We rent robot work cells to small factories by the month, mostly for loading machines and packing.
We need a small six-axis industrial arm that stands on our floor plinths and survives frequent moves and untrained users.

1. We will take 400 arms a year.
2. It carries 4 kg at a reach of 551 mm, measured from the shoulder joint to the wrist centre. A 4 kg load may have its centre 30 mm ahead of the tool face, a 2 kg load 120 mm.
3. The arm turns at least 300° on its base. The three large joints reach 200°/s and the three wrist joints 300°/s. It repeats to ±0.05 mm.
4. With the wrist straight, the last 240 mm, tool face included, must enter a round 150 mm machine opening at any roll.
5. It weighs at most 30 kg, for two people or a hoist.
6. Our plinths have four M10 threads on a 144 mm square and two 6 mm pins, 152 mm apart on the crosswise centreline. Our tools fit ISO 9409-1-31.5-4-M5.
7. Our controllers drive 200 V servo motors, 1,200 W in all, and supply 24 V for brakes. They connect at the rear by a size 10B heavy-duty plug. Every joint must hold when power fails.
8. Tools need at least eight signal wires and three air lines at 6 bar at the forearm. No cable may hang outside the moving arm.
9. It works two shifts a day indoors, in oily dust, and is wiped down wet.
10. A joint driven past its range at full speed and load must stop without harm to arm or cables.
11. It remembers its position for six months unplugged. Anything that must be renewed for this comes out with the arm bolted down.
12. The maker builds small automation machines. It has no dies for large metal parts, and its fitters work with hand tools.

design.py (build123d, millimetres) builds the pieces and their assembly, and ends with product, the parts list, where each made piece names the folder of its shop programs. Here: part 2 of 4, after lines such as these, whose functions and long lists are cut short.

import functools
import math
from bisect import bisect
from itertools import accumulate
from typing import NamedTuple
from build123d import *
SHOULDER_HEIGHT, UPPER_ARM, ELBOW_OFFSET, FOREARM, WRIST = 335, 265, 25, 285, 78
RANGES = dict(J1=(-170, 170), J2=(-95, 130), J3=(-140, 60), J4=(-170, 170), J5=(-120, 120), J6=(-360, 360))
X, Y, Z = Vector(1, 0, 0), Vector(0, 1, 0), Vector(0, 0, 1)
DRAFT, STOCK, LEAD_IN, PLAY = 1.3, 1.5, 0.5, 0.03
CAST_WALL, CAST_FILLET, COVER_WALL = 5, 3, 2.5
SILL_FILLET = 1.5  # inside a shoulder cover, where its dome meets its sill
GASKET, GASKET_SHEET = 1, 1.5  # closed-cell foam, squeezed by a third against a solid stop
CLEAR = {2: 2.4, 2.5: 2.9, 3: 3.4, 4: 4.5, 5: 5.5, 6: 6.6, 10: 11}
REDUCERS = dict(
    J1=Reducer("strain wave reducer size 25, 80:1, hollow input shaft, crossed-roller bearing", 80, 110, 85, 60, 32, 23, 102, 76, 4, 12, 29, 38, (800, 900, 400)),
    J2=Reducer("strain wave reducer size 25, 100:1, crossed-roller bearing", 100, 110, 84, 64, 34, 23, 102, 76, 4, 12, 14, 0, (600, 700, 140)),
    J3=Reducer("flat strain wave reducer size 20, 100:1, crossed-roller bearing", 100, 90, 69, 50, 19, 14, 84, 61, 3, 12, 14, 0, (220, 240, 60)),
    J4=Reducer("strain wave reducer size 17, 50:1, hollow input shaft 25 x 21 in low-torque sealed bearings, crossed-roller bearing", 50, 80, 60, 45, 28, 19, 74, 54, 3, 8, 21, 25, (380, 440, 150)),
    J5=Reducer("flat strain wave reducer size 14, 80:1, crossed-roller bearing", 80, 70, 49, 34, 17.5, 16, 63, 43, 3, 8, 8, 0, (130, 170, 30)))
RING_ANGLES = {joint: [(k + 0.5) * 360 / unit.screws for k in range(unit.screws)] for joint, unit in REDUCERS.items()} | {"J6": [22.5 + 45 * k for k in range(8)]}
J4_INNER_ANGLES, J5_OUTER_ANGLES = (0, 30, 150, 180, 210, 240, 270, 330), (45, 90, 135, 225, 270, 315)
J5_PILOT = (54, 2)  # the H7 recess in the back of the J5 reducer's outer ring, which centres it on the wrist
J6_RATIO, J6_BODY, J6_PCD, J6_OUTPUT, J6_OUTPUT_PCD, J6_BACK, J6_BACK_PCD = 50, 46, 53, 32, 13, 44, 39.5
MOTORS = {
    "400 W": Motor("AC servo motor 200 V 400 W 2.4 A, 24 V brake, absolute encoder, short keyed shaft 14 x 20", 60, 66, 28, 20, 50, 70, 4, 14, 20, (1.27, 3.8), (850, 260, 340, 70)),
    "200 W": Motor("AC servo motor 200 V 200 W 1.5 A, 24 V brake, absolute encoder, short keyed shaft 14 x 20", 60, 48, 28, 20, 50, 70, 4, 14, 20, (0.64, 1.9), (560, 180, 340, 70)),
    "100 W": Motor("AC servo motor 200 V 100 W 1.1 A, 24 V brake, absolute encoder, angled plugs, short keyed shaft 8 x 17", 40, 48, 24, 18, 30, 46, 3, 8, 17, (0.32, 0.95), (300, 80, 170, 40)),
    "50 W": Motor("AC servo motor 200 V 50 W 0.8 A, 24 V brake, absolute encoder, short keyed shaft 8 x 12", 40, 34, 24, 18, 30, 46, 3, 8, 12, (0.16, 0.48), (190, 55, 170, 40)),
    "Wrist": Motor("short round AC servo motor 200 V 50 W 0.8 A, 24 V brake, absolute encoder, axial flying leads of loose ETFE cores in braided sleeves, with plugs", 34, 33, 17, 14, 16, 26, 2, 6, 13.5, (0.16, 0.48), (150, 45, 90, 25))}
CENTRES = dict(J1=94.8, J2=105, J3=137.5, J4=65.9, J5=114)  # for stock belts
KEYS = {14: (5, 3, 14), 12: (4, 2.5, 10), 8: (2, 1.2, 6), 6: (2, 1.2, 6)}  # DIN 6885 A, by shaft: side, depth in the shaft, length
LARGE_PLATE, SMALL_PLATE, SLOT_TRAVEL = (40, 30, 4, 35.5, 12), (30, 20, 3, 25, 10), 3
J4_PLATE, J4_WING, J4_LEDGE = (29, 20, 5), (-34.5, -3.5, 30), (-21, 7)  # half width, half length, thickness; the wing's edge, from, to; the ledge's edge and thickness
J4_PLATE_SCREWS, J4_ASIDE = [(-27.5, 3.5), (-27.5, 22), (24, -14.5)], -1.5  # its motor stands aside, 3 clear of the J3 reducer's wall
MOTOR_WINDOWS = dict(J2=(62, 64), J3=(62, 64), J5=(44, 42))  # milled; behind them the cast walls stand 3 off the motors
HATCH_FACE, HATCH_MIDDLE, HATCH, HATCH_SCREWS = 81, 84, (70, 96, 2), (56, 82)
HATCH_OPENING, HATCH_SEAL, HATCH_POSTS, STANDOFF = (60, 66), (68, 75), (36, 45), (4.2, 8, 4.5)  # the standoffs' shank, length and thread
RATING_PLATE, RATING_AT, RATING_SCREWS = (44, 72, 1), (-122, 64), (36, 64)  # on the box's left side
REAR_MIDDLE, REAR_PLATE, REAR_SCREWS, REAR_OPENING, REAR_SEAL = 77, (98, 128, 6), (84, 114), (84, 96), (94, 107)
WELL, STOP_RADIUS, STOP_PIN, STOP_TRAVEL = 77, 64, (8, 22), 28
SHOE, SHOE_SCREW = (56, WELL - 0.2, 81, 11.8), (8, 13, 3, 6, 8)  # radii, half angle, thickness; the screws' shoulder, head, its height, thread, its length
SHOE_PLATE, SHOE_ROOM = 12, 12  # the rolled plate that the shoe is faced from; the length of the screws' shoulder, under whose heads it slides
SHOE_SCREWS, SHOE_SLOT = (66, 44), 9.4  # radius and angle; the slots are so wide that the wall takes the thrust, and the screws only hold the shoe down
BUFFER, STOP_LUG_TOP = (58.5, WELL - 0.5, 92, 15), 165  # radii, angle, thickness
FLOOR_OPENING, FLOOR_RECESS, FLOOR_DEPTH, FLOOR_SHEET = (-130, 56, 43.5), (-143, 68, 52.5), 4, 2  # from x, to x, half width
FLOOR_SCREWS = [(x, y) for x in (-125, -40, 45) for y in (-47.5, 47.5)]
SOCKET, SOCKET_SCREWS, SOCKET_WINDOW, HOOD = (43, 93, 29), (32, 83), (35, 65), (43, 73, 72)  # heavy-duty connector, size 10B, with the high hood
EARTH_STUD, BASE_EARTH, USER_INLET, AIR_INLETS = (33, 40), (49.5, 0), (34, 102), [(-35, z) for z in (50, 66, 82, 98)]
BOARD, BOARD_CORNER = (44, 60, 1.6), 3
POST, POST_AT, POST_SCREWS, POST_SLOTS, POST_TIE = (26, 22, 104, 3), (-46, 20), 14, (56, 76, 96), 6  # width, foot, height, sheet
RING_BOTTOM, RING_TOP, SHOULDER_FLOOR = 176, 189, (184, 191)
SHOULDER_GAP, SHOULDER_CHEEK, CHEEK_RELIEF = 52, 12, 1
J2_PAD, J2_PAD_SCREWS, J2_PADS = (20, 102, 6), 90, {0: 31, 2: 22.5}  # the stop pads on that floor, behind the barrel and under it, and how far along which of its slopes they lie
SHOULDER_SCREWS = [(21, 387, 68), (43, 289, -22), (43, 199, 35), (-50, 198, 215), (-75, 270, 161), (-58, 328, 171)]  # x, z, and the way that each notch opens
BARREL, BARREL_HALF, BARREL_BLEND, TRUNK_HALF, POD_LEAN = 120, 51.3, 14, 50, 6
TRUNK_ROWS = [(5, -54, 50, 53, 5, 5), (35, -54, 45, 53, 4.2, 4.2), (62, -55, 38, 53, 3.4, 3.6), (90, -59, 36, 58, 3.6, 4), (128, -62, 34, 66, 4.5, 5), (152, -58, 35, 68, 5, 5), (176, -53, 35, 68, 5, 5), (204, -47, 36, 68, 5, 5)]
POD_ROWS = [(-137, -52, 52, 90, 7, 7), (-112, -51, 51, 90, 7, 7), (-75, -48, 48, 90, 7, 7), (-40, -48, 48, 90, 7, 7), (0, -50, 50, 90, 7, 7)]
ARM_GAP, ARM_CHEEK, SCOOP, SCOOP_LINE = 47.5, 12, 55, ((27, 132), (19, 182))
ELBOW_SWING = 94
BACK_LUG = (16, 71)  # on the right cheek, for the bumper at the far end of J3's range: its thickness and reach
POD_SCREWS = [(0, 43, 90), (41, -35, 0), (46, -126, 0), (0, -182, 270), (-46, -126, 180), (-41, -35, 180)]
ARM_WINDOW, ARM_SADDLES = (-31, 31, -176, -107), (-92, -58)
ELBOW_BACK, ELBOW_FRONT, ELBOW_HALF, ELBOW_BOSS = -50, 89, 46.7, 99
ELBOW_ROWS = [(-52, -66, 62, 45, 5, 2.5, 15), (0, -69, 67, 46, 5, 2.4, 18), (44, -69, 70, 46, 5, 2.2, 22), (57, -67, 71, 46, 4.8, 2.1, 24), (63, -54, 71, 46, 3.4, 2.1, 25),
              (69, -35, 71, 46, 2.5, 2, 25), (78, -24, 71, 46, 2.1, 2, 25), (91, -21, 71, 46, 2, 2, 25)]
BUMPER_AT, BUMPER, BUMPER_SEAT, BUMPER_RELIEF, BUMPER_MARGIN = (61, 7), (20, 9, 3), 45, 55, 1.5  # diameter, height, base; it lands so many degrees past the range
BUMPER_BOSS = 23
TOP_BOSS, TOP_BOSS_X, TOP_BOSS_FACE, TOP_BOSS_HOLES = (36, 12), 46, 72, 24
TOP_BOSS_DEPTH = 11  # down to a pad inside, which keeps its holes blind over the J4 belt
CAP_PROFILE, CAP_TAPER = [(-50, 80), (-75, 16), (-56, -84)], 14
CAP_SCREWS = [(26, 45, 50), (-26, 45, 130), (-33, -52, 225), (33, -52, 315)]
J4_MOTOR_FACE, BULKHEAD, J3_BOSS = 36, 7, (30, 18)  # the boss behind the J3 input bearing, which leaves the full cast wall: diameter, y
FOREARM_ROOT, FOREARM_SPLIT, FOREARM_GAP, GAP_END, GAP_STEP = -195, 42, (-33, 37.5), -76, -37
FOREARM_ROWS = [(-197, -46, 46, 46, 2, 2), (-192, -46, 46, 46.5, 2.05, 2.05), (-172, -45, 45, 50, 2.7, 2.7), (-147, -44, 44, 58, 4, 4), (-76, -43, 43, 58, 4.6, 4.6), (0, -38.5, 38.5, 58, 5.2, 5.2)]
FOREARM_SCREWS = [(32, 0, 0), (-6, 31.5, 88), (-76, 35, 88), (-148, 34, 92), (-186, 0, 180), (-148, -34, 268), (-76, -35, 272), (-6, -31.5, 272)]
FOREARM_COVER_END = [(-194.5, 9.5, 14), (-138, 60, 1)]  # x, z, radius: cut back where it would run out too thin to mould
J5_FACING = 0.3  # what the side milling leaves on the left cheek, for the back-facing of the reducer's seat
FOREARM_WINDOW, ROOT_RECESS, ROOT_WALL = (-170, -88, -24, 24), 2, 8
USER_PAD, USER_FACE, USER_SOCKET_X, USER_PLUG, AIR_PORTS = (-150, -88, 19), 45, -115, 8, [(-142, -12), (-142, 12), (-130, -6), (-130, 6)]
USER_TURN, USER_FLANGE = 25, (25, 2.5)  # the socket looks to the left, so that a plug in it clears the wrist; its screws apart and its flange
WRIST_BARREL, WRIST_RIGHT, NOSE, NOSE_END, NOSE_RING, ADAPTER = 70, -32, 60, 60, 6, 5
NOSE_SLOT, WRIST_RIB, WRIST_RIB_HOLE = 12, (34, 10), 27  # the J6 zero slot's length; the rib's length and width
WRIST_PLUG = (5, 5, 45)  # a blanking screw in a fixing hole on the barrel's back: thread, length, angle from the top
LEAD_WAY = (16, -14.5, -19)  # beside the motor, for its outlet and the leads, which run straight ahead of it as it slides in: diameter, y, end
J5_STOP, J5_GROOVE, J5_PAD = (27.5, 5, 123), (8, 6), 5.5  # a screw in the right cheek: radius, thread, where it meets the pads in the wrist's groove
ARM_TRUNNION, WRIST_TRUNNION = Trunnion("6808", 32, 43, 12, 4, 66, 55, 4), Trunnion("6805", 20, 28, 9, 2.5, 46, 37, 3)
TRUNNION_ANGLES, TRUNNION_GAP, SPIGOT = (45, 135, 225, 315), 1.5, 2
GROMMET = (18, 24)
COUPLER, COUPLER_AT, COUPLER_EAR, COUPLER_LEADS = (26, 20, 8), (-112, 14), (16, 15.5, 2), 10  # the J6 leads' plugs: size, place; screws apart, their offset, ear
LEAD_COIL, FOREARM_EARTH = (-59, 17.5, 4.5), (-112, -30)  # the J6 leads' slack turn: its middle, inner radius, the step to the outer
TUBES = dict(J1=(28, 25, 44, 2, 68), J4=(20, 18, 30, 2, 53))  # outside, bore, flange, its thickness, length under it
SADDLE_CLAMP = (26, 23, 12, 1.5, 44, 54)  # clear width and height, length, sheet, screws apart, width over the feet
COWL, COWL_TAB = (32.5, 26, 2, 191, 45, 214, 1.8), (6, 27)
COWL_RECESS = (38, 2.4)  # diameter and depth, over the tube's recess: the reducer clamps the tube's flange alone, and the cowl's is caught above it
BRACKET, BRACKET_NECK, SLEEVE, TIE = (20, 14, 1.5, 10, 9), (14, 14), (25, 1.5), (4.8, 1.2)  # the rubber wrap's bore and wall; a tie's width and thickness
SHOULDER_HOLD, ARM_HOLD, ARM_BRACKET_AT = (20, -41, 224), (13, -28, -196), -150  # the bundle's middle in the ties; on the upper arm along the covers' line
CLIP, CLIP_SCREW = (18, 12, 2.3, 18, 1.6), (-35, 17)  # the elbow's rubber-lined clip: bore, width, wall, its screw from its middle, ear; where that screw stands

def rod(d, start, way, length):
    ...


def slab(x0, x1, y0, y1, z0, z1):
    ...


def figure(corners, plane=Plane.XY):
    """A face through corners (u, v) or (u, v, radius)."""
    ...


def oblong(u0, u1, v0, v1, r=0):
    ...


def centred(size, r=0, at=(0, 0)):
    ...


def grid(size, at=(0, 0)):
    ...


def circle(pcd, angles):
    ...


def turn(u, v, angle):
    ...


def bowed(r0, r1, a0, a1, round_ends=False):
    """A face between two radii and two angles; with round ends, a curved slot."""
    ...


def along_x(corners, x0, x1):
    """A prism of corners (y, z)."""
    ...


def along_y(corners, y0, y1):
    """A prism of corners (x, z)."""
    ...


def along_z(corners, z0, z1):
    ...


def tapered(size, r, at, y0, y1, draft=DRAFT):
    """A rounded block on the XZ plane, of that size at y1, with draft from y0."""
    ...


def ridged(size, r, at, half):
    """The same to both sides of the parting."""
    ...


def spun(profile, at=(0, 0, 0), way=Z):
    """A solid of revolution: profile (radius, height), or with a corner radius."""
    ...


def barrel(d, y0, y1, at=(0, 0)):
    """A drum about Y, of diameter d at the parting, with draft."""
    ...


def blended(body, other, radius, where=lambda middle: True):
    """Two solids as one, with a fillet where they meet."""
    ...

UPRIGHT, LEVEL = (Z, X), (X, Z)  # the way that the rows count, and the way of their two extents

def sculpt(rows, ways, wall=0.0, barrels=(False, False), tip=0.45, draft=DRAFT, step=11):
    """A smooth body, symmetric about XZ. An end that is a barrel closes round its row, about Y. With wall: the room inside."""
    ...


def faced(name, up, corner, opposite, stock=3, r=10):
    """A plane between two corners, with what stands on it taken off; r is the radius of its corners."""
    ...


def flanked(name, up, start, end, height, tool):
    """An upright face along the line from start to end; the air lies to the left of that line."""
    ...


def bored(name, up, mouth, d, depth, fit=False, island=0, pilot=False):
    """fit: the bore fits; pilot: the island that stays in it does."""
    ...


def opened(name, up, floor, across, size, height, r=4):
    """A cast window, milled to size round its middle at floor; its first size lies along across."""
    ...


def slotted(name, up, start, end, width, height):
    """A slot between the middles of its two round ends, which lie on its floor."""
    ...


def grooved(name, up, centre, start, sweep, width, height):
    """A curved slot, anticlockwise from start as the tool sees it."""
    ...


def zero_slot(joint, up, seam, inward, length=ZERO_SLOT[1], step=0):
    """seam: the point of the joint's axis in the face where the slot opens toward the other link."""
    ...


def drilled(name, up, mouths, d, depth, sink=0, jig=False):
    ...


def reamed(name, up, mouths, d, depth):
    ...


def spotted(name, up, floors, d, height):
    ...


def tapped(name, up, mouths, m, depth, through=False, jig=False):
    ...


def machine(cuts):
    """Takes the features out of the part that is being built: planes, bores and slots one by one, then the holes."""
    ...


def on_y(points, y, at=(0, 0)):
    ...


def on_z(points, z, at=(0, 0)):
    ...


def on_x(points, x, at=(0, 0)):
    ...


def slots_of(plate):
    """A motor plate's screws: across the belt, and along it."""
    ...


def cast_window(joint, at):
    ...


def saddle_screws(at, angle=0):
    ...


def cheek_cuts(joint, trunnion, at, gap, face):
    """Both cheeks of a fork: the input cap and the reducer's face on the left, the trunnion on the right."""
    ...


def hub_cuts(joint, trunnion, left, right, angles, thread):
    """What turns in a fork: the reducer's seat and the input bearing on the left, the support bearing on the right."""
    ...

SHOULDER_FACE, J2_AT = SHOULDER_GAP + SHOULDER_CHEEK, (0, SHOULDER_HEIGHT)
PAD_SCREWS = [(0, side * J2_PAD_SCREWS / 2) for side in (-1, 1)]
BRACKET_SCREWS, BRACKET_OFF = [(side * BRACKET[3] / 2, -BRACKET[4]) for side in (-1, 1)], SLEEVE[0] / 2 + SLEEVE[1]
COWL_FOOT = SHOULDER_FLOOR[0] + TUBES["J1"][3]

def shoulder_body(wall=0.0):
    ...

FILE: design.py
# ---------------------------------------------------------------- upper arm

ARM_FACE, J3_AT = ARM_GAP + ARM_CHEEK, (0, UPPER_ARM)
POD, J3_WINDOW = Pos(0, 0, UPPER_ARM) * Rot(0, POD_LEAN, 0), cast_window("J3", (0, -CENTRES["J3"]))
J2_SEAT, HUB_BOSS, BOSS_TOP = SHOULDER_GAP - REDUCERS["J2"].length, 30, SHOULDER_GAP - 17.5


def on_pod(points, at=(0, 0)):
    """Points (across, along) on the covers' line, as (x, z) of the upper arm."""
    return [(u, UPPER_ARM + v) for u, v in (turn(at[0] + p[0], at[1] + p[1], -POD_LEAN) for p in points)]


ARM_BRACKET = Plane(POD * Plane((ARM_HOLD[0] + BRACKET_OFF, -ARM_FACE, ARM_BRACKET_AT), x_dir=Z, z_dir=-Y).location)
UPPER_ARM_CUTS = [
    flanked("fork's right pad", Z, (-38, -ARM_GAP, UPPER_ARM - 38), (38, -ARM_GAP, UPPER_ARM - 38), 76, 20),
    *(cut for side in (-1, 1) for cut in (
        faced("cover face", Y * side, (-78, side * ARM_FACE, 66), (62, side * ARM_FACE, UPPER_ARM + 62), 4),
        faced("barrel's end", Y * side, (-70, side * BARREL_HALF, -70), (70, side * BARREL_HALF, 64)),
        tapped("cover screws", Y * side, on_y(on_pod(POD_SCREWS), side * ARM_FACE), 3, 6.5, through=True))),
    bored("reducer's seat", Y, (0, BARREL_HALF, 0), REDUCERS["J2"].outer, BARREL_HALF - J2_SEAT, fit=True, island=HUB_BOSS),
    bored("bearing boss", Y, (0, SHOULDER_GAP - 16, 0), HUB_BOSS + 6, 3),
    *hub_cuts("J2", ARM_TRUNNION, SHOULDER_GAP, (-BARREL_HALF, TRUNNION_GAP - SHOULDER_GAP, 5), RING_ANGLES["J2"], 9),
    *cheek_cuts("J3", ARM_TRUNNION, J3_AT, (-ARM_GAP, ARM_GAP), ARM_FACE),
    zero_slot("J2", X, (0, BARREL_HALF, 0), -Y, NOSE_SLOT),
    zero_slot("J3", Z, (0, -ARM_GAP - CHEEK_RELIEF, UPPER_ARM), -Y),
    opened("motor's window", Y, on_y(on_pod([(0, -CENTRES["J3"])]), TRUNK_HALF - CAST_WALL - 1)[0], -X.rotate(Axis.Y, POD_LEAN), MOTOR_WINDOWS["J3"], ARM_FACE - TRUNK_HALF + CAST_WALL + 2),
    tapped("motor plate's screws", Y, on_y(on_pod(slots_of(LARGE_PLATE), (0, -CENTRES["J3"])), ARM_FACE), 4, 8),
    tapped("harness bracket's screws", -Y, [ARM_BRACKET.from_local_coords(p) for p in BRACKET_SCREWS], 3, 7),
    tapped("cable saddles' screws", -Y, on_y([p for along in ARM_SADDLES for p in on_pod(saddle_screws((0, along)))], -ARM_FACE), 3, 7)]


@functools.cache
def pod_body(wall=0.0):
    return sculpt(POD_ROWS, UPRIGHT, wall, (True, True), draft=0.8)


def scoop(grow=0):
    (x0, z0), (x1, z1) = SCOOP_LINE
    way = Vector(x1 - x0, 0, z1 - z0).normalized()
    return spun([(0, -SCOOP - grow), (SCOOP + grow, -SCOOP - grow, SCOOP + grow - 1), (SCOOP + grow, 90), (0, 90)], (x0 + SCOOP, 0, z0), way)


@functools.cache
def upper_arm_skin():
    width = slab(-99, 99, -TRUNK_HALF, TRUNK_HALF, -99, UPPER_ARM) + barrel(BARREL + 1, -BARREL_HALF - STOCK, BARREL_HALF + STOCK)
    trunk = (blended(sculpt(TRUNK_ROWS, UPRIGHT), barrel(BARREL, -75, 75), BARREL_BLEND) & width) - scoop() - rod(2 * ELBOW_SWING, (0, -60, UPPER_ARM), Y, 120)
    cheeks = [POD * (pod_body() & slab(-99, 99, side * (ARM_GAP + CHEEK_RELIEF), side * (ARM_FACE + STOCK), -250, 99)) for side in (1, -1)]
    pads = [rod(REDUCERS["J3"].inner + 2, (0, side * (ARM_GAP - STOCK), UPPER_ARM), Y * side, 5) for side in (1, -1)]
    swing, home = math.hypot(*BUMPER_AT), math.degrees(math.atan2(*BUMPER_AT[::-1]))
    stop = home + math.degrees(1 / swing) - RANGES["J3"][1] - BUMPER_MARGIN
    relief = along_y([(0, UPPER_ARM), (90, UPPER_ARM + 10), *((u, UPPER_ARM + v) for u, v in [turn(90, 0, stop)])], ARM_GAP, BUMPER_RELIEF) - rod(2 * swing - BUMPER[0] - 2, (0, 0, UPPER_ARM), Y, 60)
    relief += rod(BUMPER[0] + 2, on_y([turn(swing, 0, stop)], ARM_GAP, J3_AT)[0], Y, BUMPER_RELIEF - ARM_GAP)
    thickness, reach = BACK_LUG
    lug = tapered((reach - 30, thickness), 5, ((reach + 30) / 2, (BUMPER[0] + thickness) / 2), -ARM_GAP - CHEEK_RELIEF - 0.2, -ARM_FACE - STOCK + 0.2)
    lug = Pos(0, 0, UPPER_ARM) * Rot(0, RANGES["J3"][0] - BUMPER_MARGIN - home, 0) * lug
    return trunk.fuse(cheeks[0] - relief, (cheeks[1] - relief.mirror(Plane.XZ)).fuse(lug)).fuse(*pads)


@functools.cache
def upper_arm_rooms():
    """The hollow from the barrel to the motor's windows, the reducer's pocket, and the fork's two bores."""
    wall = TRUNK_HALF - CAST_WALL
    hollow = (sculpt([(r[0], r[1] + 5, r[2] - 5, r[3] - 5, *r[4:]) for r in TRUNK_ROWS[:-1]], UPRIGHT) & slab(-99, 99, -wall, wall, 20, UPPER_ARM - ELBOW_SWING - CAST_WALL)) - scoop(4)
    hollow -= rod(BARREL, (0, J2_SEAT - 13, 0), Y, 60)
    hub = spun([(0, -BARREL_HALF - 4), (21.5, -BARREL_HALF - 4), (21.5, -39), (30, -39, 3), (33, -45, 3), (BARREL / 2 - 6, -45, 5), (BARREL / 2 - 6, J2_SEAT - 13.5, 4), (42, J2_SEAT - 13.5), (38, J2_SEAT - 6), (0, J2_SEAT - 6)], way=Y)
    motor = POD * (along_y(J3_WINDOW, wall - 2, ARM_FACE + 4) + along_y(centred([side + 4 for side in MOTOR_WINDOWS["J3"]], 15, (0, -CENTRES["J3"])), -wall + 1, wall - 0.5))
    window = POD * along_y(oblong(*ARM_WINDOW, 14), -wall + 3, -ARM_FACE - 4)
    pocket = spun([(0, BOSS_TOP), (HUB_BOSS / 2 + STOCK, BOSS_TOP), (HUB_BOSS / 2 + 2, J2_SEAT + STOCK), (REDUCERS["J2"].outer / 2 - 2.5, J2_SEAT + STOCK), (REDUCERS["J2"].outer / 2 - STOCK, BARREL_HALF + 4), (0, BARREL_HALF + 4)], way=Y)
    bores = rod(REDUCERS["J3"].pilot - 4, (0, 0, UPPER_ARM), Y, ARM_FACE + 4) + rod(ARM_TRUNNION.neck - 4, (0, 0, UPPER_ARM), -Y, ARM_FACE + 4)
    return hollow.fuse(hub).fuse(motor).fuse(window), pocket, bores


def make_upper_arm():
    with BuildPart() as arm:
        add(upper_arm_skin(), clean=False)
        for room in upper_arm_rooms():
            add(room, mode=Mode.SUBTRACT, clean=False)
        machine(UPPER_ARM_CUTS)
    return arm.part


# ---------------------------------------------------------------- elbow

J3_SEAT, J4_AT = ARM_GAP - REDUCERS["J3"].length, (0, ELBOW_OFFSET)
J4_BACK = FOREARM + FOREARM_ROOT + ROOT_RECESS
J4_SEAT, J4_MOTOR_AT = J4_BACK - REDUCERS["J4"].length, (0, ELBOW_OFFSET - CENTRES["J4"])
J4_MOTOR, J4_SHELF = MOTORS["100 W"], J4_MOTOR_FACE + J4_PLATE[2]
J4_LAND = (J4_WING[0] + 0.5, J4_LEDGE[0], J4_MOTOR_AT[1] + J4_WING[1] - 1, J4_MOTOR_AT[1] + J4_WING[2] + 1)
J4_INNER = [(v, u) for u, v in circle(REDUCERS["J4"].inner_pcd, J4_INNER_ANGLES)]
ELBOW_CUTS = [
    faced("rear face", -X, (ELBOW_BACK, -60, -80), (ELBOW_BACK, 60, 80), 4),
    spotted("seats of the reducer's screws", -X, on_x(J4_INNER[:2] + J4_INNER[3:], J4_SEAT - BULKHEAD, J4_AT), 8, 2),
    spotted("the seat that lies past the J3 boss", -X, on_x(J4_INNER[2:3], J4_SEAT - BULKHEAD, J4_AT), 8, J4_SEAT - BULKHEAD + J3_BOSS[0] / 2),
    slotted("motor plate's ledge", -X, (J4_SHELF, J4_LAND[0] + 7.5, J4_LAND[2] + 7.5), (J4_SHELF, J4_LAND[0] + 7.5, J4_LAND[3] - 7.5), 17, 2),
    spotted("motor plate's pad", -X, on_x(J4_PLATE_SCREWS[2:], J4_SHELF, J4_MOTOR_AT), 8, 2),
    tapped("cap screws", -X, on_x(CAP_SCREWS, ELBOW_BACK), 3, 7),
    tapped("harness clip's screw", -X, on_x([CLIP_SCREW], ELBOW_BACK), 4, 9, through=True),
    tapped("motor plate's screws", -X, on_x(J4_PLATE_SCREWS, J4_SHELF, J4_MOTOR_AT), 3, J4_LEDGE[1], through=True, jig=True),
    faced("nose", X, (ELBOW_FRONT, -58, ELBOW_OFFSET - 58), (ELBOW_FRONT, 58, ELBOW_OFFSET + 58), 4),
    bored("room for the J4 reducer", X, (ELBOW_FRONT, *J4_AT), REDUCERS["J4"].outer + 2, ELBOW_FRONT - J4_SEAT - 4),
    bored("J4 reducer's face", X, (J4_SEAT + 4, *J4_AT), REDUCERS["J4"].inner + 6, 4),
    bored("J4 reducer's pilot", X, (J4_SEAT, *J4_AT), REDUCERS["J4"].pilot, BULKHEAD + 2, fit=True),
    drilled("J4 reducer's screws", X, on_x(J4_INNER, J4_SEAT, J4_AT), CLEAR[3], BULKHEAD + 1),
    *(faced("side", Y * side, (-62, side * ELBOW_HALF, -62), (62, side * ELBOW_HALF, 62)) for side in (1, -1)),
    bored("J3 reducer's seat", Y, (0, ELBOW_HALF, 0), REDUCERS["J3"].outer, ELBOW_HALF - J3_SEAT, fit=True),
    *hub_cuts("J3", ARM_TRUNNION, ARM_GAP, (-ELBOW_HALF, TRUNNION_GAP - ARM_GAP, 5), RING_ANGLES["J3"], 8.2),
    *(cut for side in (1, -1) for cut in (  # the right bumper as the left
        spotted("bumper's seat", Y * side, on_y([BUMPER_AT], side * BUMPER_SEAT), BUMPER_BOSS + 2, 4),
        tapped("bumper's screw", Y * side, on_y([BUMPER_AT], side * BUMPER_SEAT), 6, 11))),
    zero_slot("J3", Z, (0, -ELBOW_HALF, 0), Y),
    zero_slot("J4", Z, (ELBOW_FRONT, *J4_AT), -X, NOSE_SLOT - 2),
    faced("top boss", Z, (TOP_BOSS_X - 12, -30, TOP_BOSS_FACE), (TOP_BOSS_X + 12, 30, TOP_BOSS_FACE)),
    tapped("top boss", Z, [(TOP_BOSS_X, side * TOP_BOSS_HOLES / 2, TOP_BOSS_FACE) for side in (-1, 1)], 4, 6)]

@functools.cache
def elbow_body():
    return sculpt(ELBOW_ROWS, LEVEL, step=8)


@functools.cache
def elbow_skin():
    top = along_z(centred(TOP_BOSS[::-1], TOP_BOSS[1] / 2 - 0.1, (TOP_BOSS_X, 0)), 55, TOP_BOSS_FACE + 4)
    body = blended(elbow_body(), top, CAST_FILLET / 2) & slab(-99, 99, -60, 60, -99, TOP_BOSS_FACE + STOCK)
    body = body.fuse(barrel(BUMPER_BOSS + 2, -BUMPER_SEAT - STOCK, BUMPER_SEAT + STOCK, BUMPER_AT))
    return body.fuse(barrel(ELBOW_BOSS + 2, -ELBOW_HALF - STOCK, ELBOW_HALF + STOCK) & slab(ELBOW_BACK - 1, 99, -60, 60, -60, 60))


@functools.cache
def elbow_rooms():
    """The hollow, open to the rear and the nose, and the J3 reducer's pocket."""
    front = J4_SEAT - BULKHEAD - STOCK
    room = sculpt([(r[0] - 4 * (r is ELBOW_ROWS[0]), *r[1:]) for r in ELBOW_ROWS[:4]], LEVEL, 4.2) & slab(ELBOW_BACK - 5, front, -60, 60, -80, 80)
    room = room.cut(rod(ELBOW_BOSS - 2, (0, J3_SEAT - 7, 0), Y, 30), rod(62, (0, -36, 0), -Y, 20))
    room -= spun([(0, J3_BOSS[1]), (J3_BOSS[0] / 2 - 2, J3_BOSS[1], CAST_FILLET), (J3_BOSS[0] / 2 + 3, J3_SEAT - 6), (0, J3_SEAT - 6)], way=Y)
    room -= along_x(oblong(-ELBOW_HALF, *J4_LAND[1:], 6.4), J4_SHELF + 0.5, J4_SHELF + J4_LEDGE[1]) + along_x(oblong(*J4_LAND, 6.4), J4_SHELF - STOCK, J4_SHELF + 1)
    room -= along_x(oblong(-ELBOW_HALF - 3, CLIP_SCREW[0] + 5, CLIP_SCREW[1] - 6, CLIP_SCREW[1] + 6, 4), ELBOW_BACK - 7, ELBOW_BACK + 9)
    room = room.cut(*(along_x(centred((15, 16), 5, (y + math.copysign(4, y), z + math.copysign(3, z))), ELBOW_BACK - 7, ELBOW_BACK + 11) for y, z, _ in CAP_SCREWS))
    room = room.cut(*(along_x(oblong(y - math.copysign(4.4, y), math.copysign(44, y), J4_MOTOR_AT[1] + z - 4.7, J4_MOTOR_AT[1] + z + 4.7, 3), J4_SHELF + 0.5, front + 1) for y, z in J4_PLATE_SCREWS[2:]))
    room = room.cut(*(rod(7.2, p, X, 4) for p in on_x(J4_PLATE_SCREWS[2:], J4_SHELF - STOCK, J4_MOTOR_AT)))
    rear, under = TOP_BOSS_X - TOP_BOSS[1] / 2, TOP_BOSS_FACE - TOP_BOSS_DEPTH
    room -= along_y([(rear - TOP_BOSS_DEPTH, TOP_BOSS_FACE), (rear, under, CAST_FILLET), (front + 1, under), (front + 1, TOP_BOSS_FACE)], -ELBOW_HALF, ELBOW_HALF)
    unit = REDUCERS["J4"]
    nose = spun([(0, front - 1), (unit.pilot / 2 - 2, front - 1), (unit.pilot / 2 - 2, J4_SEAT + STOCK), (unit.inner / 2 + 1, J4_SEAT + STOCK), (unit.inner / 2 + 1, J4_SEAT + 5.5), (unit.outer / 2 - 1, J4_SEAT + 5.5), (unit.outer / 2 - 1, ELBOW_FRONT + 6), (0, ELBOW_FRONT + 6)], (0, *J4_AT), X)
    pocket = spun([(0, J3_SEAT + STOCK), (REDUCERS["J3"].outer / 2 - 2.2, J3_SEAT + STOCK), (REDUCERS["J3"].outer / 2 - STOCK, ELBOW_HALF + 4), (0, ELBOW_HALF + 4)], way=Y)
    return room.fuse(nose, rod(43, (0, -30, 0), -Y, ELBOW_HALF - 26)), pocket


def make_elbow():
    with BuildPart() as elbow:
        add(elbow_skin(), clean=False)
        for room in elbow_rooms():
            add(room, mode=Mode.SUBTRACT, clean=False)
        machine(ELBOW_CUTS)
    return elbow.part


# ---------------------------------------------------------------- forearm

J5_MOTOR_AT, ROOT_SEAT = (-CENTRES["J5"], 0), FOREARM_ROOT + ROOT_RECESS
J5_WINDOW = cast_window("J5", J5_MOTOR_AT)
USER_SCREWS = circle(USER_FLANGE[0], (90, 270))
COUPLER_SCREWS = [(side * COUPLER_EAR[0] / 2, COUPLER_EAR[1]) for side in (-1, 1)]
J5_PLATE_SCREWS = [(J5_MOTOR_AT[0] + along, across) for across, along in slots_of(SMALL_PLATE)]
FOREARM_CUTS = [
    *(flanked("fork's face", X, (GAP_STEP, y, -side * 44), (GAP_STEP, y, side * 44), 78, 16) for y, side in ((FOREARM_GAP[0], -1), (FOREARM_GAP[1] - J5_FACING, 1))),
    faced("root", -X, (FOREARM_ROOT, -58, -58), (FOREARM_ROOT, 58, 58), 4),
    bored("reducer's seat", -X, (FOREARM_ROOT, 0, 0), REDUCERS["J4"].outer, ROOT_RECESS, fit=True),
    bored("tube's flange", -X, (ROOT_SEAT, 0, 0), TUBES["J4"][2], TUBES["J4"][3]),
    bored("cable way", -X, (ROOT_SEAT, 0, 0), GROMMET[1], ROOT_WALL + 1),
    tapped("reducer's screws", -X, on_x(circle(REDUCERS["J4"].outer_pcd, RING_ANGLES["J4"]), ROOT_SEAT), 3, 7),
    *(cut for side in (-1, 1) for cut in (
        faced("cover face", Y * side, (FOREARM_ROOT - 14, side * FOREARM_SPLIT, -56), (50, side * FOREARM_SPLIT, 56), 4),
        tapped("cover screws", Y * side, on_y(FOREARM_SCREWS, side * FOREARM_SPLIT), 3, 5.5))),
    *cheek_cuts("J5", WRIST_TRUNNION, (0, 0), FOREARM_GAP, FOREARM_SPLIT),
    tapped("motor plate's screws", Y, on_y(J5_PLATE_SCREWS, FOREARM_SPLIT), 3, 10, through=True),
    opened("motor's window", Y, on_y([J5_MOTOR_AT], FOREARM_SPLIT - 9)[0], -X, MOTOR_WINDOWS["J5"], 10),
    tapped("coupler's screws", -Y, on_y(COUPLER_SCREWS, -FOREARM_SPLIT, COUPLER_AT), 3, 5.5),
    tapped("earth screw", -Y, on_y([FOREARM_EARTH], -FOREARM_SPLIT), 3, 6),
    tapped("J5 stop", -Y, [(-J5_STOP[0], -FOREARM_SPLIT, 0)], J5_STOP[1], FOREARM_SPLIT + FOREARM_GAP[0], through=True),
    zero_slot("J4", Z, (FOREARM_ROOT, 0, 0), X),
    zero_slot("J5", Z, (0, FOREARM_GAP[0], 0), -Y),
    faced("user pad", Z, (USER_PAD[0] - 12, -USER_PAD[2] - 12, USER_FACE), (USER_PAD[1] + 12, USER_PAD[2] + 12, USER_FACE)),
    drilled("user socket", Z, [(USER_SOCKET_X, 0, USER_FACE)], 12.2, 8),
    tapped("user socket's screws", Z, on_z([turn(*p, USER_TURN) for p in USER_SCREWS], USER_FACE, (USER_SOCKET_X, 0)), 3, 7, through=True),
    tapped("air ports", Z, on_z(AIR_PORTS, USER_FACE), 6, 7, through=True)]


@functools.cache
def forearm_body(wall=0.0):
    return sculpt(FOREARM_ROWS, LEVEL, wall, (False, True), draft=0.9)


@functools.cache
def forearm_skin():
    face, middle = FOREARM_SPLIT + STOCK, (USER_PAD[0] + USER_PAD[1]) / 2
    pad = along_z(oblong(*USER_PAD[:2], -USER_PAD[2], USER_PAD[2], 8), 38, USER_FACE + 3) & ridged((USER_PAD[1] - USER_PAD[0] - 1, 2 * (USER_FACE + STOCK)), 0, (middle, 0), USER_PAD[2] + 1)
    return (forearm_body() & slab(-300, 99, -face, face, -99, 99)).fuse(pad)


@functools.cache
def forearm_rooms():
    """The fork's gap, and the motor's room with its windows."""
    right, left = FOREARM_GAP[0] + STOCK, FOREARM_GAP[1] - J5_FACING - STOCK
    gap = along_z([(GAP_END, right, 12), (60, right), (60, left), (GAP_STEP + STOCK, left), (GAP_STEP + STOCK, -right), (GAP_END, -right, 12)], -60, 60)
    gap = gap.fuse(rod(REDUCERS["J5"].pilot - 4, (0, 0, 0), Y, FOREARM_SPLIT + 4), rod(WRIST_TRUNNION.neck - 4, (0, 0, 0), -Y, FOREARM_SPLIT + 4))
    start, end = ROOT_SEAT + ROOT_WALL, GAP_END - CAST_WALL
    room = Solid.make_loft([figure(centred(size, r), Plane.YZ.offset(x)).outer_wire() for x, size, r in ((start, (60, 60), 26), (start + 14, (66, 72), 28), (start + 38, (68, 76), 16), (end, (68, 76), 16))], ruled=True)
    windows = [along_y(J5_WINDOW, 30, FOREARM_SPLIT + 4), along_y(oblong(*FOREARM_WINDOW, 10), -20, -FOREARM_SPLIT - 4)]
    return gap, room.fuse(*windows, rod(GROMMET[1] - 4, (FOREARM_ROOT - 6, 0, 0), X, 20))


def make_forearm():
    with BuildPart() as forearm:
        add(forearm_skin(), clean=False)
        for room in forearm_rooms():
            add(room, mode=Mode.SUBTRACT, clean=False)
        machine(FOREARM_CUTS)
    return forearm.part


# ---------------------------------------------------------------- wrist body

J5_SEAT, J6_MOTOR_FACE, WRIST_BOSS = FOREARM_GAP[1] - REDUCERS["J5"].length, J6_BACK - ADAPTER, 22
WRIST_MOTOR, PILOT_TOP = MOTORS["Wrist"], J5_SEAT + J5_PILOT[1] - 0.3
J5_PAD_ANGLE = 180 - J5_STOP[2] - 2 * math.degrees(math.asin((J5_STOP[1] + J5_GROOVE[0]) / 4 / J5_STOP[0]))
J5_PADS = on_y(circle(2 * J5_STOP[0], (J5_PAD_ANGLE, -J5_PAD_ANGLE)), WRIST_RIGHT + J5_GROOVE[1])
PLUG_WAY = Z.rotate(Axis.Y, -WRIST_PLUG[2])
WRIST_CUTS = [
    faced("nose", X, (NOSE_END, -42, -42), (NOSE_END, 42, 42), 4),
    bored("J6 reducer's seat", X, (NOSE_END, 0, 0), J6_BODY, NOSE_END - J6_MOTOR_FACE + 0.5, fit=True),
    spotted("way for the motor's leads", X, [(LEAD_WAY[2], LEAD_WAY[1], 0)], LEAD_WAY[0], J6_MOTOR_FACE - LEAD_WAY[2] + 1),
    spotted("motor's room", X, [(J6_MOTOR_FACE - WRIST_MOTOR.stator - WRIST_MOTOR.brake - 1, 0, 0)], WRIST_MOTOR.frame + 1, 54),
    spotted("encoder's room", X, [(J6_MOTOR_FACE - sum(WRIST_MOTOR[2:5]) - 1, 0, 0)], WRIST_MOTOR.frame - 3, 16),
    tapped("J6 reducer's screws", X, on_x(circle(J6_PCD, RING_ANGLES["J6"]), NOSE_END), 2.5, 7),
    bored("J5 reducer's face", Y, (0, NOSE / 2 + 1, 0), REDUCERS["J5"].outer + 1.5, NOSE / 2 + 1 - J5_SEAT, island=J5_PILOT[0] - PLAY, pilot=True),
    bored("top of the J5 reducer's pilot", Y, (0, NOSE / 2 + 1, 0), J5_PILOT[0] + 4, NOSE / 2 + 1 - PILOT_TOP, island=WRIST_BOSS),
    zero_slot("J6", Y, (NOSE_END, 0, 0), -X, NOSE_SLOT),
    zero_slot("J5", Z, (0, WRIST_RIGHT, 0), Y),
    tapped("rib's hole", Z, [(WRIST_RIB_HOLE, 0, WRIST_BARREL / 2)], 4, 7),
    tapped("barrel's hole", PLUG_WAY, [PLUG_WAY * ((WRIST_BARREL + 1) / 2)], WRIST_PLUG[0], WRIST_PLUG[1] + 2, jig=True),
    bored("bearing boss", Y, (0, J5_SEAT + 9, 0), WRIST_BOSS + 6, 3),
    faced("right side", -Y, (-46, WRIST_RIGHT, -46), (46, WRIST_RIGHT, 46)),
    grooved("J5 stop's groove", -Y, (0, WRIST_RIGHT + J5_GROOVE[1], 0), J5_PADS[0], 360 - 2 * J5_PAD_ANGLE, J5_GROOVE[0], J5_GROOVE[1] + 0.5),
    *hub_cuts("J5", WRIST_TRUNNION, FOREARM_GAP[1], (WRIST_RIGHT, FOREARM_GAP[0] + TRUNNION_GAP, 12), J5_OUTER_ANGLES, 7)]


@functools.cache
def wrist_skin():
    nose = spun([(0, 0), (NOSE / 2, 0), (NOSE / 2, NOSE_END + 4), (0, NOSE_END + 4)], way=X) & ridged((2 * (NOSE_END + STOCK), 80), 0, (0, 0), NOSE / 2 + 1)
    nose -= spun([(0, J5_SEAT + STOCK), (REDUCERS["J5"].outer / 2 - 1, J5_SEAT + STOCK), (REDUCERS["J5"].outer / 2 - 0.5, NOSE), (0, NOSE)], way=Y)
    boss = spun([(0, 0), (WRIST_BOSS / 2 + 2.2, 0), (WRIST_BOSS / 2 + STOCK, J5_SEAT + 6 + STOCK), (0, J5_SEAT + 6 + STOCK)], way=Y)
    pilot = spun([(0, J5_SEAT), (J5_PILOT[0] / 2 + STOCK + 0.2, J5_SEAT), (J5_PILOT[0] / 2 + STOCK, PILOT_TOP + STOCK), (0, PILOT_TOP + STOCK)], way=Y)
    rib = ridged((WRIST_RIB[0] + 6, 14), 4, (WRIST_RIB[0] / 2 - 3, WRIST_BARREL / 2 - 7), WRIST_RIB[1] / 2)
    return barrel(WRIST_BARREL + 1, WRIST_RIGHT - STOCK, J5_SEAT + STOCK).fuse(nose).fuse(pilot).fuse(boss).fuse(rib)


@functools.cache
def wrist_rooms():
    rear = J6_MOTOR_FACE - sum(WRIST_MOTOR[2:5])
    bore = spun([(0, rear + 1), (WRIST_MOTOR.frame / 2 - 4.5, rear + 1), (WRIST_MOTOR.frame / 2 - 4.5, rear + 16), (WRIST_MOTOR.frame / 2 - 1.5, rear + 16), (WRIST_MOTOR.frame / 2 - 1.5, J6_MOTOR_FACE + 1),
                 (J6_BODY / 2 - 2, J6_MOTOR_FACE + 1), (J6_BODY / 2 - 2, NOSE_END + 6), (0, NOSE_END + 6)], way=X)
    return bore.fuse(rod(28, (0, 0, 0), -Y, 4 - WRIST_RIGHT))


def make_wrist():
    with BuildPart() as wrist:
        add(wrist_skin())
        add(wrist_rooms(), mode=Mode.SUBTRACT)
        machine(WRIST_CUTS)
    return wrist.part


# ---------------------------------------------------------------- covers and gaskets

NOTCH, NOTCH_WALL, COVER_HOLE, COVER_PAD = 6.4, 1.5, 3.4, 6
SEATS = {"shoulder": 4, "upper arm": 4, "elbow": 4, "forearm": 3}
CAP_PLANE, CAP_NOTCHES = Plane((ELBOW_BACK - GASKET, 0, 0), x_dir=-Y, z_dir=-X), [(-y, z, 180 - angle) for y, z, angle in CAP_SCREWS]


class Shell(NamedTuple):
    """A moulded cover, on the plane of its rim: the outside, the room in it, and its screws."""
    plane: Plane
    outside: Solid
    room: Solid
    screws: list  # u, v, the way that the notch opens
    seat: float  # height of the screws' seats over the rim


def notch(shell, screw, width, start):
    """A drafted slot round a screw, open to the cover's edge."""
    wires = []
    for h in (start, 45):
        r = width / 2 + (h - shell.seat) * math.tan(math.radians(1))
        wires.append(Wire([Edge.make_three_point_arc((0, r, h), (-r, 0, h), (0, -r, h)), *Wire.make_polygon([(0, -r, h), (24, -r - 1, h), (24, r + 1, h), (0, r, h)], close=False).edges()]))
    return shell.plane * Pos(*screw[:2]) * Rot(0, 0, screw[2]) * Solid.make_loft(wires, ruled=True)


def notched(shell):
    return shell.outside.cut(*(notch(shell, s, NOTCH, shell.seat) for s in shell.screws))


def bossed(shell):
    return max(shell.room.cut(*(notch(shell, s, NOTCH + 2 * NOTCH_WALL, -2) for s in shell.screws)).solids(), key=lambda s: s.volume)


def screw_pads(shell):
    """They stand through the gasket on the casting, so that the screws clamp solid plastic."""
    return [shell.plane * rod(COVER_PAD, (*s[:2], -GASKET), Z, GASKET) for s in shell.screws]


def screw_holes(shell, over=0.01):
    return [shell.plane * rod(COVER_HOLE, (*s[:2], -GASKET - 1), Z, shell.seat + GASKET + 1 + over) for s in shell.screws]


def side_plane(side, y):
    return Plane((0, side * y, 0), x_dir=X, z_dir=Y * side)


def on_side(screws, side):
    return [(x, -side * z, -side * angle) for x, z, angle in screws]


@functools.cache
def shoulder_shell(side):
    rim, sill = SHOULDER_FACE + GASKET, RING_TOP + 1.5
    keep = lambda y, z: along_x([(side * y, z), (side * 110, z + 1), (side * 110, 420), (side * y, 420)], -120, 120)
    room = shoulder_body(COVER_WALL) & keep(rim - 1, sill + COVER_WALL)
    corner = room.faces().sort_by(Axis.Z)[0].edges().filter_by(GeomType.BSPLINE)
    return Shell(side_plane(side, rim), shoulder_body() & keep(rim, sill), room.fillet(SILL_FILLET, corner), on_side(SHOULDER_SCREWS, side), SEATS["shoulder"])


@functools.cache
def arm_shell():
    rim = ARM_FACE + GASKET
    return Shell(side_plane(1, rim), pod_body() & slab(-99, 99, rim, 99, -250, 99), pod_body(COVER_WALL) & slab(-99, 99, rim - 1, 99, -250, 99), on_side(POD_SCREWS, 1), SEATS["upper arm"])


@functools.cache
def forearm_shell():
    rim = FOREARM_SPLIT + GASKET
    outline = [*FOREARM_COVER_END, (60, 60), (60, -60), *((x, -z, r) for x, z, r in FOREARM_COVER_END[::-1])]
    keep = Solid.make_loft([figure([(c[0] + shift, *c[1:]) for c in outline], Plane.XZ.offset(-y)).outer_wire() for y, shift in ((rim, 0), (rim + 20, 0.8))], ruled=True)
    return Shell(side_plane(1, rim), forearm_body() & keep, forearm_body(COVER_WALL) & slab(FOREARM_ROOT + 8, 60, rim - 1, 70, -60, 60), on_side(FOREARM_SCREWS, 1), SEATS["forearm"])


def cap_body(wall):
    """The elbow's cap: its rim drawn in toward the rear, and cut to two facets."""
    rim, (_, low, high, half) = ELBOW_BACK - GASKET + bool(wall), ELBOW_ROWS[0][:4]
    wires = []
    for x in (rim, rim - 36):
        inset = wall + 0.6 + (ELBOW_BACK - GASKET - x) * math.tan(math.radians(CAP_TAPER))
        w, lower, upper = half - inset, 27 - inset, 41 - inset
        wires.append(figure([(-w, low + inset, lower), (w, low + inset, lower), (w, high - inset, upper), (-w, high - inset, upper)], Plane.YZ.offset(x)).outer_wire())
    facets = [(x + 1.05 * wall, z, (24 - wall) * (k == 1)) for k, (x, z) in enumerate(CAP_PROFILE)]
    body = Solid.make_loft(wires, ruled=True) & along_y([(-40, facets[0][1]), *facets, (-40, facets[-1][1])], -60, 60)
    body = body.solids()[0]
    planar = [f for f in body.faces() if f.center().X < rim - 8 and abs(f.normal_at().Y) < 1e-6 and f.normal_at().X < -0.6]
    edges = [e for e in body.edges() if sum(any(e.is_same(g) for g in f.edges()) for f in planar) == 1]
    return body.fillet(6 - wall, edges)


@functools.cache
def cap_shell():
    return Shell(CAP_PLANE, cap_body(0), cap_body(COVER_WALL), CAP_NOTCHES, SEATS["elbow"])


def moulded(shell):
    with BuildPart() as cover:
        add(notched(shell), clean=False)
        add(bossed(shell), mode=Mode.SUBTRACT, clean=False)
        add(screw_pads(shell), clean=False)
        add(screw_holes(shell), mode=Mode.SUBTRACT, clean=False)
    return cover.part


@functools.cache
def make_left_shoulder_cover():
    return moulded(shoulder_shell(1))


def make_right_shoulder_cover():
    return moulded(shoulder_shell(-1))


@functools.cache
def make_upper_arm_cover():
    return moulded(arm_shell())


@functools.cache
def make_forearm_cover():
    return moulded(forearm_shell())


@functools.cache
def make_elbow_cap():
    return moulded(cap_shell())


def gasket(cover, shell):
    """The shape of a cover's rim, with a hole round each pad."""
    rim = max((f for f in cover.faces().filter_by(GeomType.PLANE) if abs(shell.plane.to_local_coords(f.center()).Z) < 1e-3), key=lambda f: f.area)
    outline = Wire([edge.trim(t, t + 0.5) for edge in rim.outer_wire().edges() for t in (0, 0.5)])
    with BuildPart() as part:
        extrude(shell.plane.to_local_coords(Face(outline, rim.inner_wires())), GASKET_SHEET, dir=Z, clean=False)
    return part.part


def make_shoulder_gasket():
    return gasket(make_left_shoulder_cover(), shoulder_shell(1))


def make_upper_arm_gasket():
    return gasket(make_upper_arm_cover(), arm_shell())


def make_forearm_gasket():
    return gasket(make_forearm_cover(), forearm_shell())


def make_elbow_gasket():
    return gasket(make_elbow_cap(), cap_shell())


# ---------------------------------------------------------------- sheet pieces

def sheet(outline, thickness, holes=(), windows=(), slots=(), cuts=()):
    """A flat piece: outline and windows are corners or faces, holes (diameter, places), slots (width, travel along Y, places)."""
    face = lambda shape: shape if isinstance(shape, Face) else figure(shape)
    with BuildPart() as part:
        with BuildSketch():
            add(face(outline))
            for d, places in holes:
                with Locations(*places):
                    Circle(d / 2, mode=Mode.SUBTRACT)
            for window in windows:
                add(face(window), mode=Mode.SUBTRACT)
            for width, travel, places in slots:
                with Locations(*places):
                    SlotCenterToCenter(travel, width, rotation=90, mode=Mode.SUBTRACT)
        extrude(amount=thickness)
        if cuts:
            machine(cuts)
    return part.part


def motor_holes(motor, thickness, aside=0):
    return [tapped("motor's screws", Z, on_z(circle(motor.pcd, TRUNNION_ANGLES), thickness, (aside, 0)), motor.m, thickness, through=True)]


def on_rear(points):
    """Points (y, z) of the base, as the rear plate's own."""
    return [(-y, z - REAR_MIDDLE) for y, z in points]


LARGE_PLATE_CUTS, SMALL_PLATE_CUTS = motor_holes(MOTORS["400 W"], LARGE_PLATE[2]), motor_holes(MOTORS["50 W"], SMALL_PLATE[2])
J4_PLATE_CUTS = motor_holes(J4_MOTOR, J4_PLATE[2], J4_ASIDE)
SHOE_CUTS = [faced("top", Z, (-SHOE[1], -SHOE[1] - 2, SHOE[3]), (SHOE[1] + 2, SHOE[1] + 2, SHOE[3])),
             reamed("stop pin", Z, [(STOP_RADIUS, 0, SHOE[3])], STOP_PIN[0] - 0.01, SHOE[3] + 1)]  # an undersize dowel reamer
REAR_PLATE_CUTS = [faced("gasket's recess", -Z, *on_z(grid(REAR_SEAL)[::2], GASKET), GASKET + 0.2, 8),
                   drilled("plate's screws", -Z, on_z(grid(REAR_SCREWS), 0), CLEAR[4], REAR_PLATE[2] + 1),
                   *(tapped(name, -Z, on_z(places, GASKET), m, REAR_PLATE[2] - GASKET, through=True)
                     for name, places, m in (("socket and earth", grid(SOCKET_SCREWS) + on_rear([EARTH_STUD]), 4), ("air inlets", on_rear(AIR_INLETS), 5), ("user socket", on_rear([USER_INLET]), 12)))]
HATCH_CUTS = [reamed("standoffs", Z, on_z(grid(HATCH_POSTS), HATCH[2]), STANDOFF[0], HATCH[2] + 1)]
POST_HOLES = [(POST_AT[0] + side * POST_SCREWS / 2, POST_AT[1] + 6) for side in (-1, 1)]
BOTTOM_PLATE_CUTS = [drilled("plate's screws", -Z, on_z(FLOOR_SCREWS, 0), CLEAR[3], FLOOR_SHEET + 1), reamed("post's studs", Z, on_z(POST_HOLES, FLOOR_SHEET), 4, FLOOR_SHEET + 1)]


def make_large_motor_plate():
    half, length, thickness = LARGE_PLATE[:3]
    outline = [(-half, -20, 3), (-30, -length, 4), (30, -length, 4), (half, -20, 3), (half, 20, 3), (30, length, 4), (-30, length, 4), (-half, 20, 3)]
    return sheet(outline, thickness, [(MOTORS["400 W"].pilot + 0.4, [(0, 0)])], slots=[(CLEAR[4], SLOT_TRAVEL, slots_of(LARGE_PLATE))], cuts=LARGE_PLATE_CUTS)


def make_j5_motor_plate():
    half, length, thickness = SMALL_PLATE[:3]
    return sheet(centred((2 * half, 2 * length), 5), thickness, [(MOTORS["50 W"].pilot + 0.4, [(0, 0)])], slots=[(CLEAR[3], SLOT_TRAVEL, slots_of(SMALL_PLATE))], cuts=SMALL_PLATE_CUTS)


def make_j4_motor_plate():
    """Cut back on the left, to pass the J3 reducer's wall."""
    (half, length, thickness), (wing, low, high) = J4_PLATE, J4_WING
    outline = [(J4_ASIDE - length - 2, -length, 2), (half, -length, 4), (half, -8.8, 2), (length + J4_ASIDE, -8.8, 2), (length + J4_ASIDE, length, 2), (J4_LEDGE[0] + 6, length, 3), (J4_LEDGE[0] + 1, high, 3), (wing, high, 4), (wing, low, 4),
               (J4_ASIDE - length - 2, low - 3, 3)]
    return sheet(outline, thickness, [(J4_MOTOR.pilot + 0.4, [(J4_ASIDE, 0)])], slots=[(CLEAR[3] + 0.2, SLOT_TRAVEL - 1, J4_PLATE_SCREWS)], cuts=J4_PLATE_CUTS)


def shoe_blank(cuts=()):
    inside, outside, half, _ = SHOE
    (radius, angle), r = SHOE_SCREWS, SHOE_SLOT / 2
    slots = [bowed(radius - r, radius + r, side * angle - STOP_TRAVEL, side * angle + STOP_TRAVEL, True) for side in (-1, 1)]
    return sheet(bowed(inside, outside, -half, half), SHOE_PLATE, windows=slots, cuts=cuts)


def make_stop_shoe():
    return shoe_blank(SHOE_CUTS)


def make_stop_buffer():
    """A little longer than its room, so that the pair holds the shoe in the middle."""
    inside, outside, angle, thickness = BUFFER
    half = angle / 2 + 0.2
    return sheet(bowed(inside, outside, -half, half), thickness)


def make_stop_pad():
    return sheet(centred(J2_PAD, 3), J2_PAD[2], [(CLEAR[4], PAD_SCREWS)])


def make_hatch():
    return sheet(centred(HATCH, 8), HATCH[2], [(CLEAR[3], grid(HATCH_SCREWS))], cuts=HATCH_CUTS)


def make_hatch_gasket():
    return sheet(centred([side - 0.5 for side in HATCH_SEAL], 6), GASKET_SHEET, windows=[centred(HATCH_OPENING, 4)])


def make_rating_plate():
    return sheet(centred(RATING_PLATE, 3), RATING_PLATE[2], [(CLEAR[2.5], grid(RATING_SCREWS))])


def rear_blank(cuts=()):
    return sheet(centred(REAR_PLATE, 7), REAR_PLATE[2], windows=[centred(SOCKET_WINDOW, 3)], cuts=cuts)

def make_rear_plate():
    return rear_blank(REAR_PLATE_CUTS)


def make_rear_gasket():
    return sheet(centred([side - 0.5 for side in REAR_SEAL], 8), GASKET_SHEET, windows=[centred(REAR_OPENING, 10)])


def make_bottom_plate():
    x0, x1, half = FLOOR_RECESS
    return sheet(oblong(x0 + 0.5, x1 - 0.5, 0.5 - half, half - 0.5, 9), FLOOR_SHEET, cuts=BOTTOM_PLATE_CUTS)


def strip(corners, thickness, width):
    """Bent sheet: the corners (y, z) of its middle line, with an inside radius of one thickness."""
    with BuildPart() as part:
        with BuildSketch(Plane.YZ):
            with BuildLine():
                FilletPolyline(*corners, radius=1.5 * thickness)
            trace(line_width=thickness)
        extrude(amount=width / 2, both=True)
    return part.part


def saddle_line():
    width, height, _, t, _, over = SADDLE_CLAMP
    side = [(over / 2, t / 2), ((width + t) / 2, t / 2), ((width + t) / 2, height + t / 2)]
    return [(-y, z) for y, z in side] + side[::-1]


def post_line():
    _, foot, height, t = POST
    return [(0, t / 2), (foot - t / 2, t / 2), (foot - t / 2, height)]


def make_cable_saddle():
    with BuildPart() as saddle_:
        add(strip(saddle_line(), SADDLE_CLAMP[3], SADDLE_CLAMP[2]))
        with Locations(*saddle_screws((0, 0), 90)):
            Cylinder(CLEAR[3] / 2, 10, mode=Mode.SUBTRACT)
    return saddle_.part


def make_harness_post():
    with BuildPart() as post:
        add(strip(post_line(), POST[3], POST[0]))
        with Locations(*[(x - POST_AT[0], y - POST_AT[1]) for x, y in POST_HOLES]):
            Cylinder(CLEAR[4] / 2, 10, mode=Mode.SUBTRACT)
        with Locations(*[Pos(0, POST[1], z) * Rot(90, 0, 0) for z in POST_SLOTS]):
            Cylinder(POST_TIE / 2, 10, mode=Mode.SUBTRACT)
    return post.part


def shoulder_tongue(root):
    """A bracket's tongue, from root: corners (across, depth under the foot). The ties lie in its neck."""
    half, neck, middle = BRACKET[0] / 2, BRACKET_NECK[0] / 2, SHOULDER_FACE + SHOULDER_HOLD[1]
    near, far = middle - BRACKET_NECK[1] / 2, middle + BRACKET_NECK[1] / 2
    side = [(half, root), (half, near, 1), (neck, near, 1), (neck, far, 1), (half, far, 1), (half, far + 4, 2)]
    return side + [(-u, *rest) for u, *rest in side[::-1]]


def arm_tongue(root):
    """The same, turned down the upper arm's hollow."""
    half, neck, depth, middle = BRACKET[0] / 2, BRACKET_NECK[0] / 2, ARM_FACE + ARM_HOLD[1], ARM_HOLD[2] - ARM_BRACKET_AT
    near, far = middle + BRACKET_NECK[1] / 2, middle - BRACKET_NECK[1] / 2
    side = [(near, half, 1), (near, neck, 1), (far, neck, 1), (far, half, 1), (far - 4, half, 2)]
    return [(half, root), (half, depth + half, 12), *((u, depth + v, r) for u, v, r in side), *((u, depth - v, r) for u, v, r in side[::-1]), (-half, depth - half, 4), (-half, root)]


def harness_bracket(tongue):
    """Its foot lies on XY, toward -Y; the tongue goes down past the window's edge, and the bundle lies against its face at y = 0."""
    width, foot, t = BRACKET[:3]
    with BuildPart() as bracket:
        add(strip([(-foot, t / 2), (-t / 2, t / 2), (-t / 2, -3 * t)], t, width))
        add(along_y([(u, -v, *r) for u, v, *r in tongue(2 * t)], -t, 0))
        with Locations(*BRACKET_SCREWS):
            Cylinder(CLEAR[3] / 2, 10, mode=Mode.SUBTRACT)
    return bracket.part


def make_shoulder_harness_bracket():
    return harness_bracket(shoulder_tongue)


def make_arm_harness_bracket():
    return harness_bracket(arm_tongue)


def make_cable_cowl():
    """It leads the harness forward, past the J2 motor's edge. It goes in from below, and the J1 tube's flange keeps its own in its recess."""
    (outside, bore, flange, bend, lean, top, wall), (tab, reach) = COWL, COWL_TAB
    slope, roof, sill = Plane.XY.rotated((0, lean, 0)), -10, SHOULDER_FLOOR[1] + 1
    leaning = lambda corners: Pos(0, 0, bend) * Solid.extrude(figure(corners, slope.offset(-30)), slope.z_dir * 80)
    with BuildPart() as cowl:
        add(rod(outside, (0, 0, COWL_FOOT), Z, top - COWL_FOOT) & leaning(oblong(roof - wall, 40, -outside, outside)))
        add(rod(COWL_RECESS[0] - 0.5, (0, 0, COWL_FOOT), Z, flange))
        add(along_z(oblong(0, reach, -tab / 2, tab / 2, tab / 2), COWL_FOOT, COWL_FOOT + flange))
        add(rod(bore, (0, 0, COWL_FOOT), Z, top - COWL_FOOT) & leaning(oblong(roof, 40, -outside, outside)), mode=Mode.SUBTRACT)
        mouth = spun([(0, sill - 3), (bore / 2 - 0.1, sill - 3), (bore / 2 + 1, sill, 2.5), (outside, sill), (outside, top + 1), (0, top + 1)])
        add(mouth & leaning(oblong(roof, 40, -outside, outside)) & along_z([(-1, 0.2 - bore / 2), (20, -bore / 2 - 9), (20, bore / 2 + 3), (-1, bore / 2 - 0.2)], COWL_FOOT, top + 1), mode=Mode.SUBTRACT)
    return cowl.part


def make_battery_board():
    return sheet(centred(BOARD, BOARD_CORNER), BOARD[2], [(3.2, grid(HATCH_POSTS))])


# ---------------------------------------------------------------- turned pieces

class Turned(NamedTuple):
    outside: list  # (radius, z), z rising
    inside: list  # the same for the bore, or nothing
    cuts: list = []
    grooves: list = []  # root radius, from z, to z
    ground: list = []  # diameter, from z, to z
    inner_grooves: list = []  # root radius, from z, to z
    track: list = []  # (radius, z) of a seal's track and its cone, which are hardened and plunge ground


def steps(*lengths, start, ends=(LEAD_IN, LEAD_IN), way=1):
    """A stepped profile from (diameter, to z), with its two ends chamfered; way is -1 in a bore."""
    points, z = [], start
    for d, to in lengths:
        points += [(d / 2, z), (d / 2, to)]
        z = to
    (r0, z0), (r1, z1) = points[0], points[-1]
    return [(r0 - way * ends[0], z0), (r0, z0 + ends[0]), *points[1:-1], (r1, z1 - ends[1]), (r1 - way * ends[1], z1)]


def lathe(piece):
    with BuildPart() as part:
        with BuildSketch(Plane.XZ):
            Polygon(*piece.outside, *(piece.inside[::-1] or [(0, piece.outside[-1][1]), (0, piece.outside[0][1])]), align=None)
            for root, z0, z1 in piece.grooves:
                with Locations((root + 2, (z0 + z1) / 2)):
                    Rectangle(4, z1 - z0, mode=Mode.SUBTRACT)
            for root, z0, z1 in piece.inner_grooves:
                with Locations((root - 1, (z0 + z1) / 2)):
                    Rectangle(2, z1 - z0, mode=Mode.SUBTRACT)
        revolve(axis=Axis.Z)
        if piece.cuts:
            machine(piece.cuts)
    return part.part


def set_screw_ways(bore):
    """Two at right angles on a hollow shaft's flats, one on the key of a small shaft, none where an end screw clamps."""
    return [X, Y] if bore not in KEYS else [X] * (bore < 10)
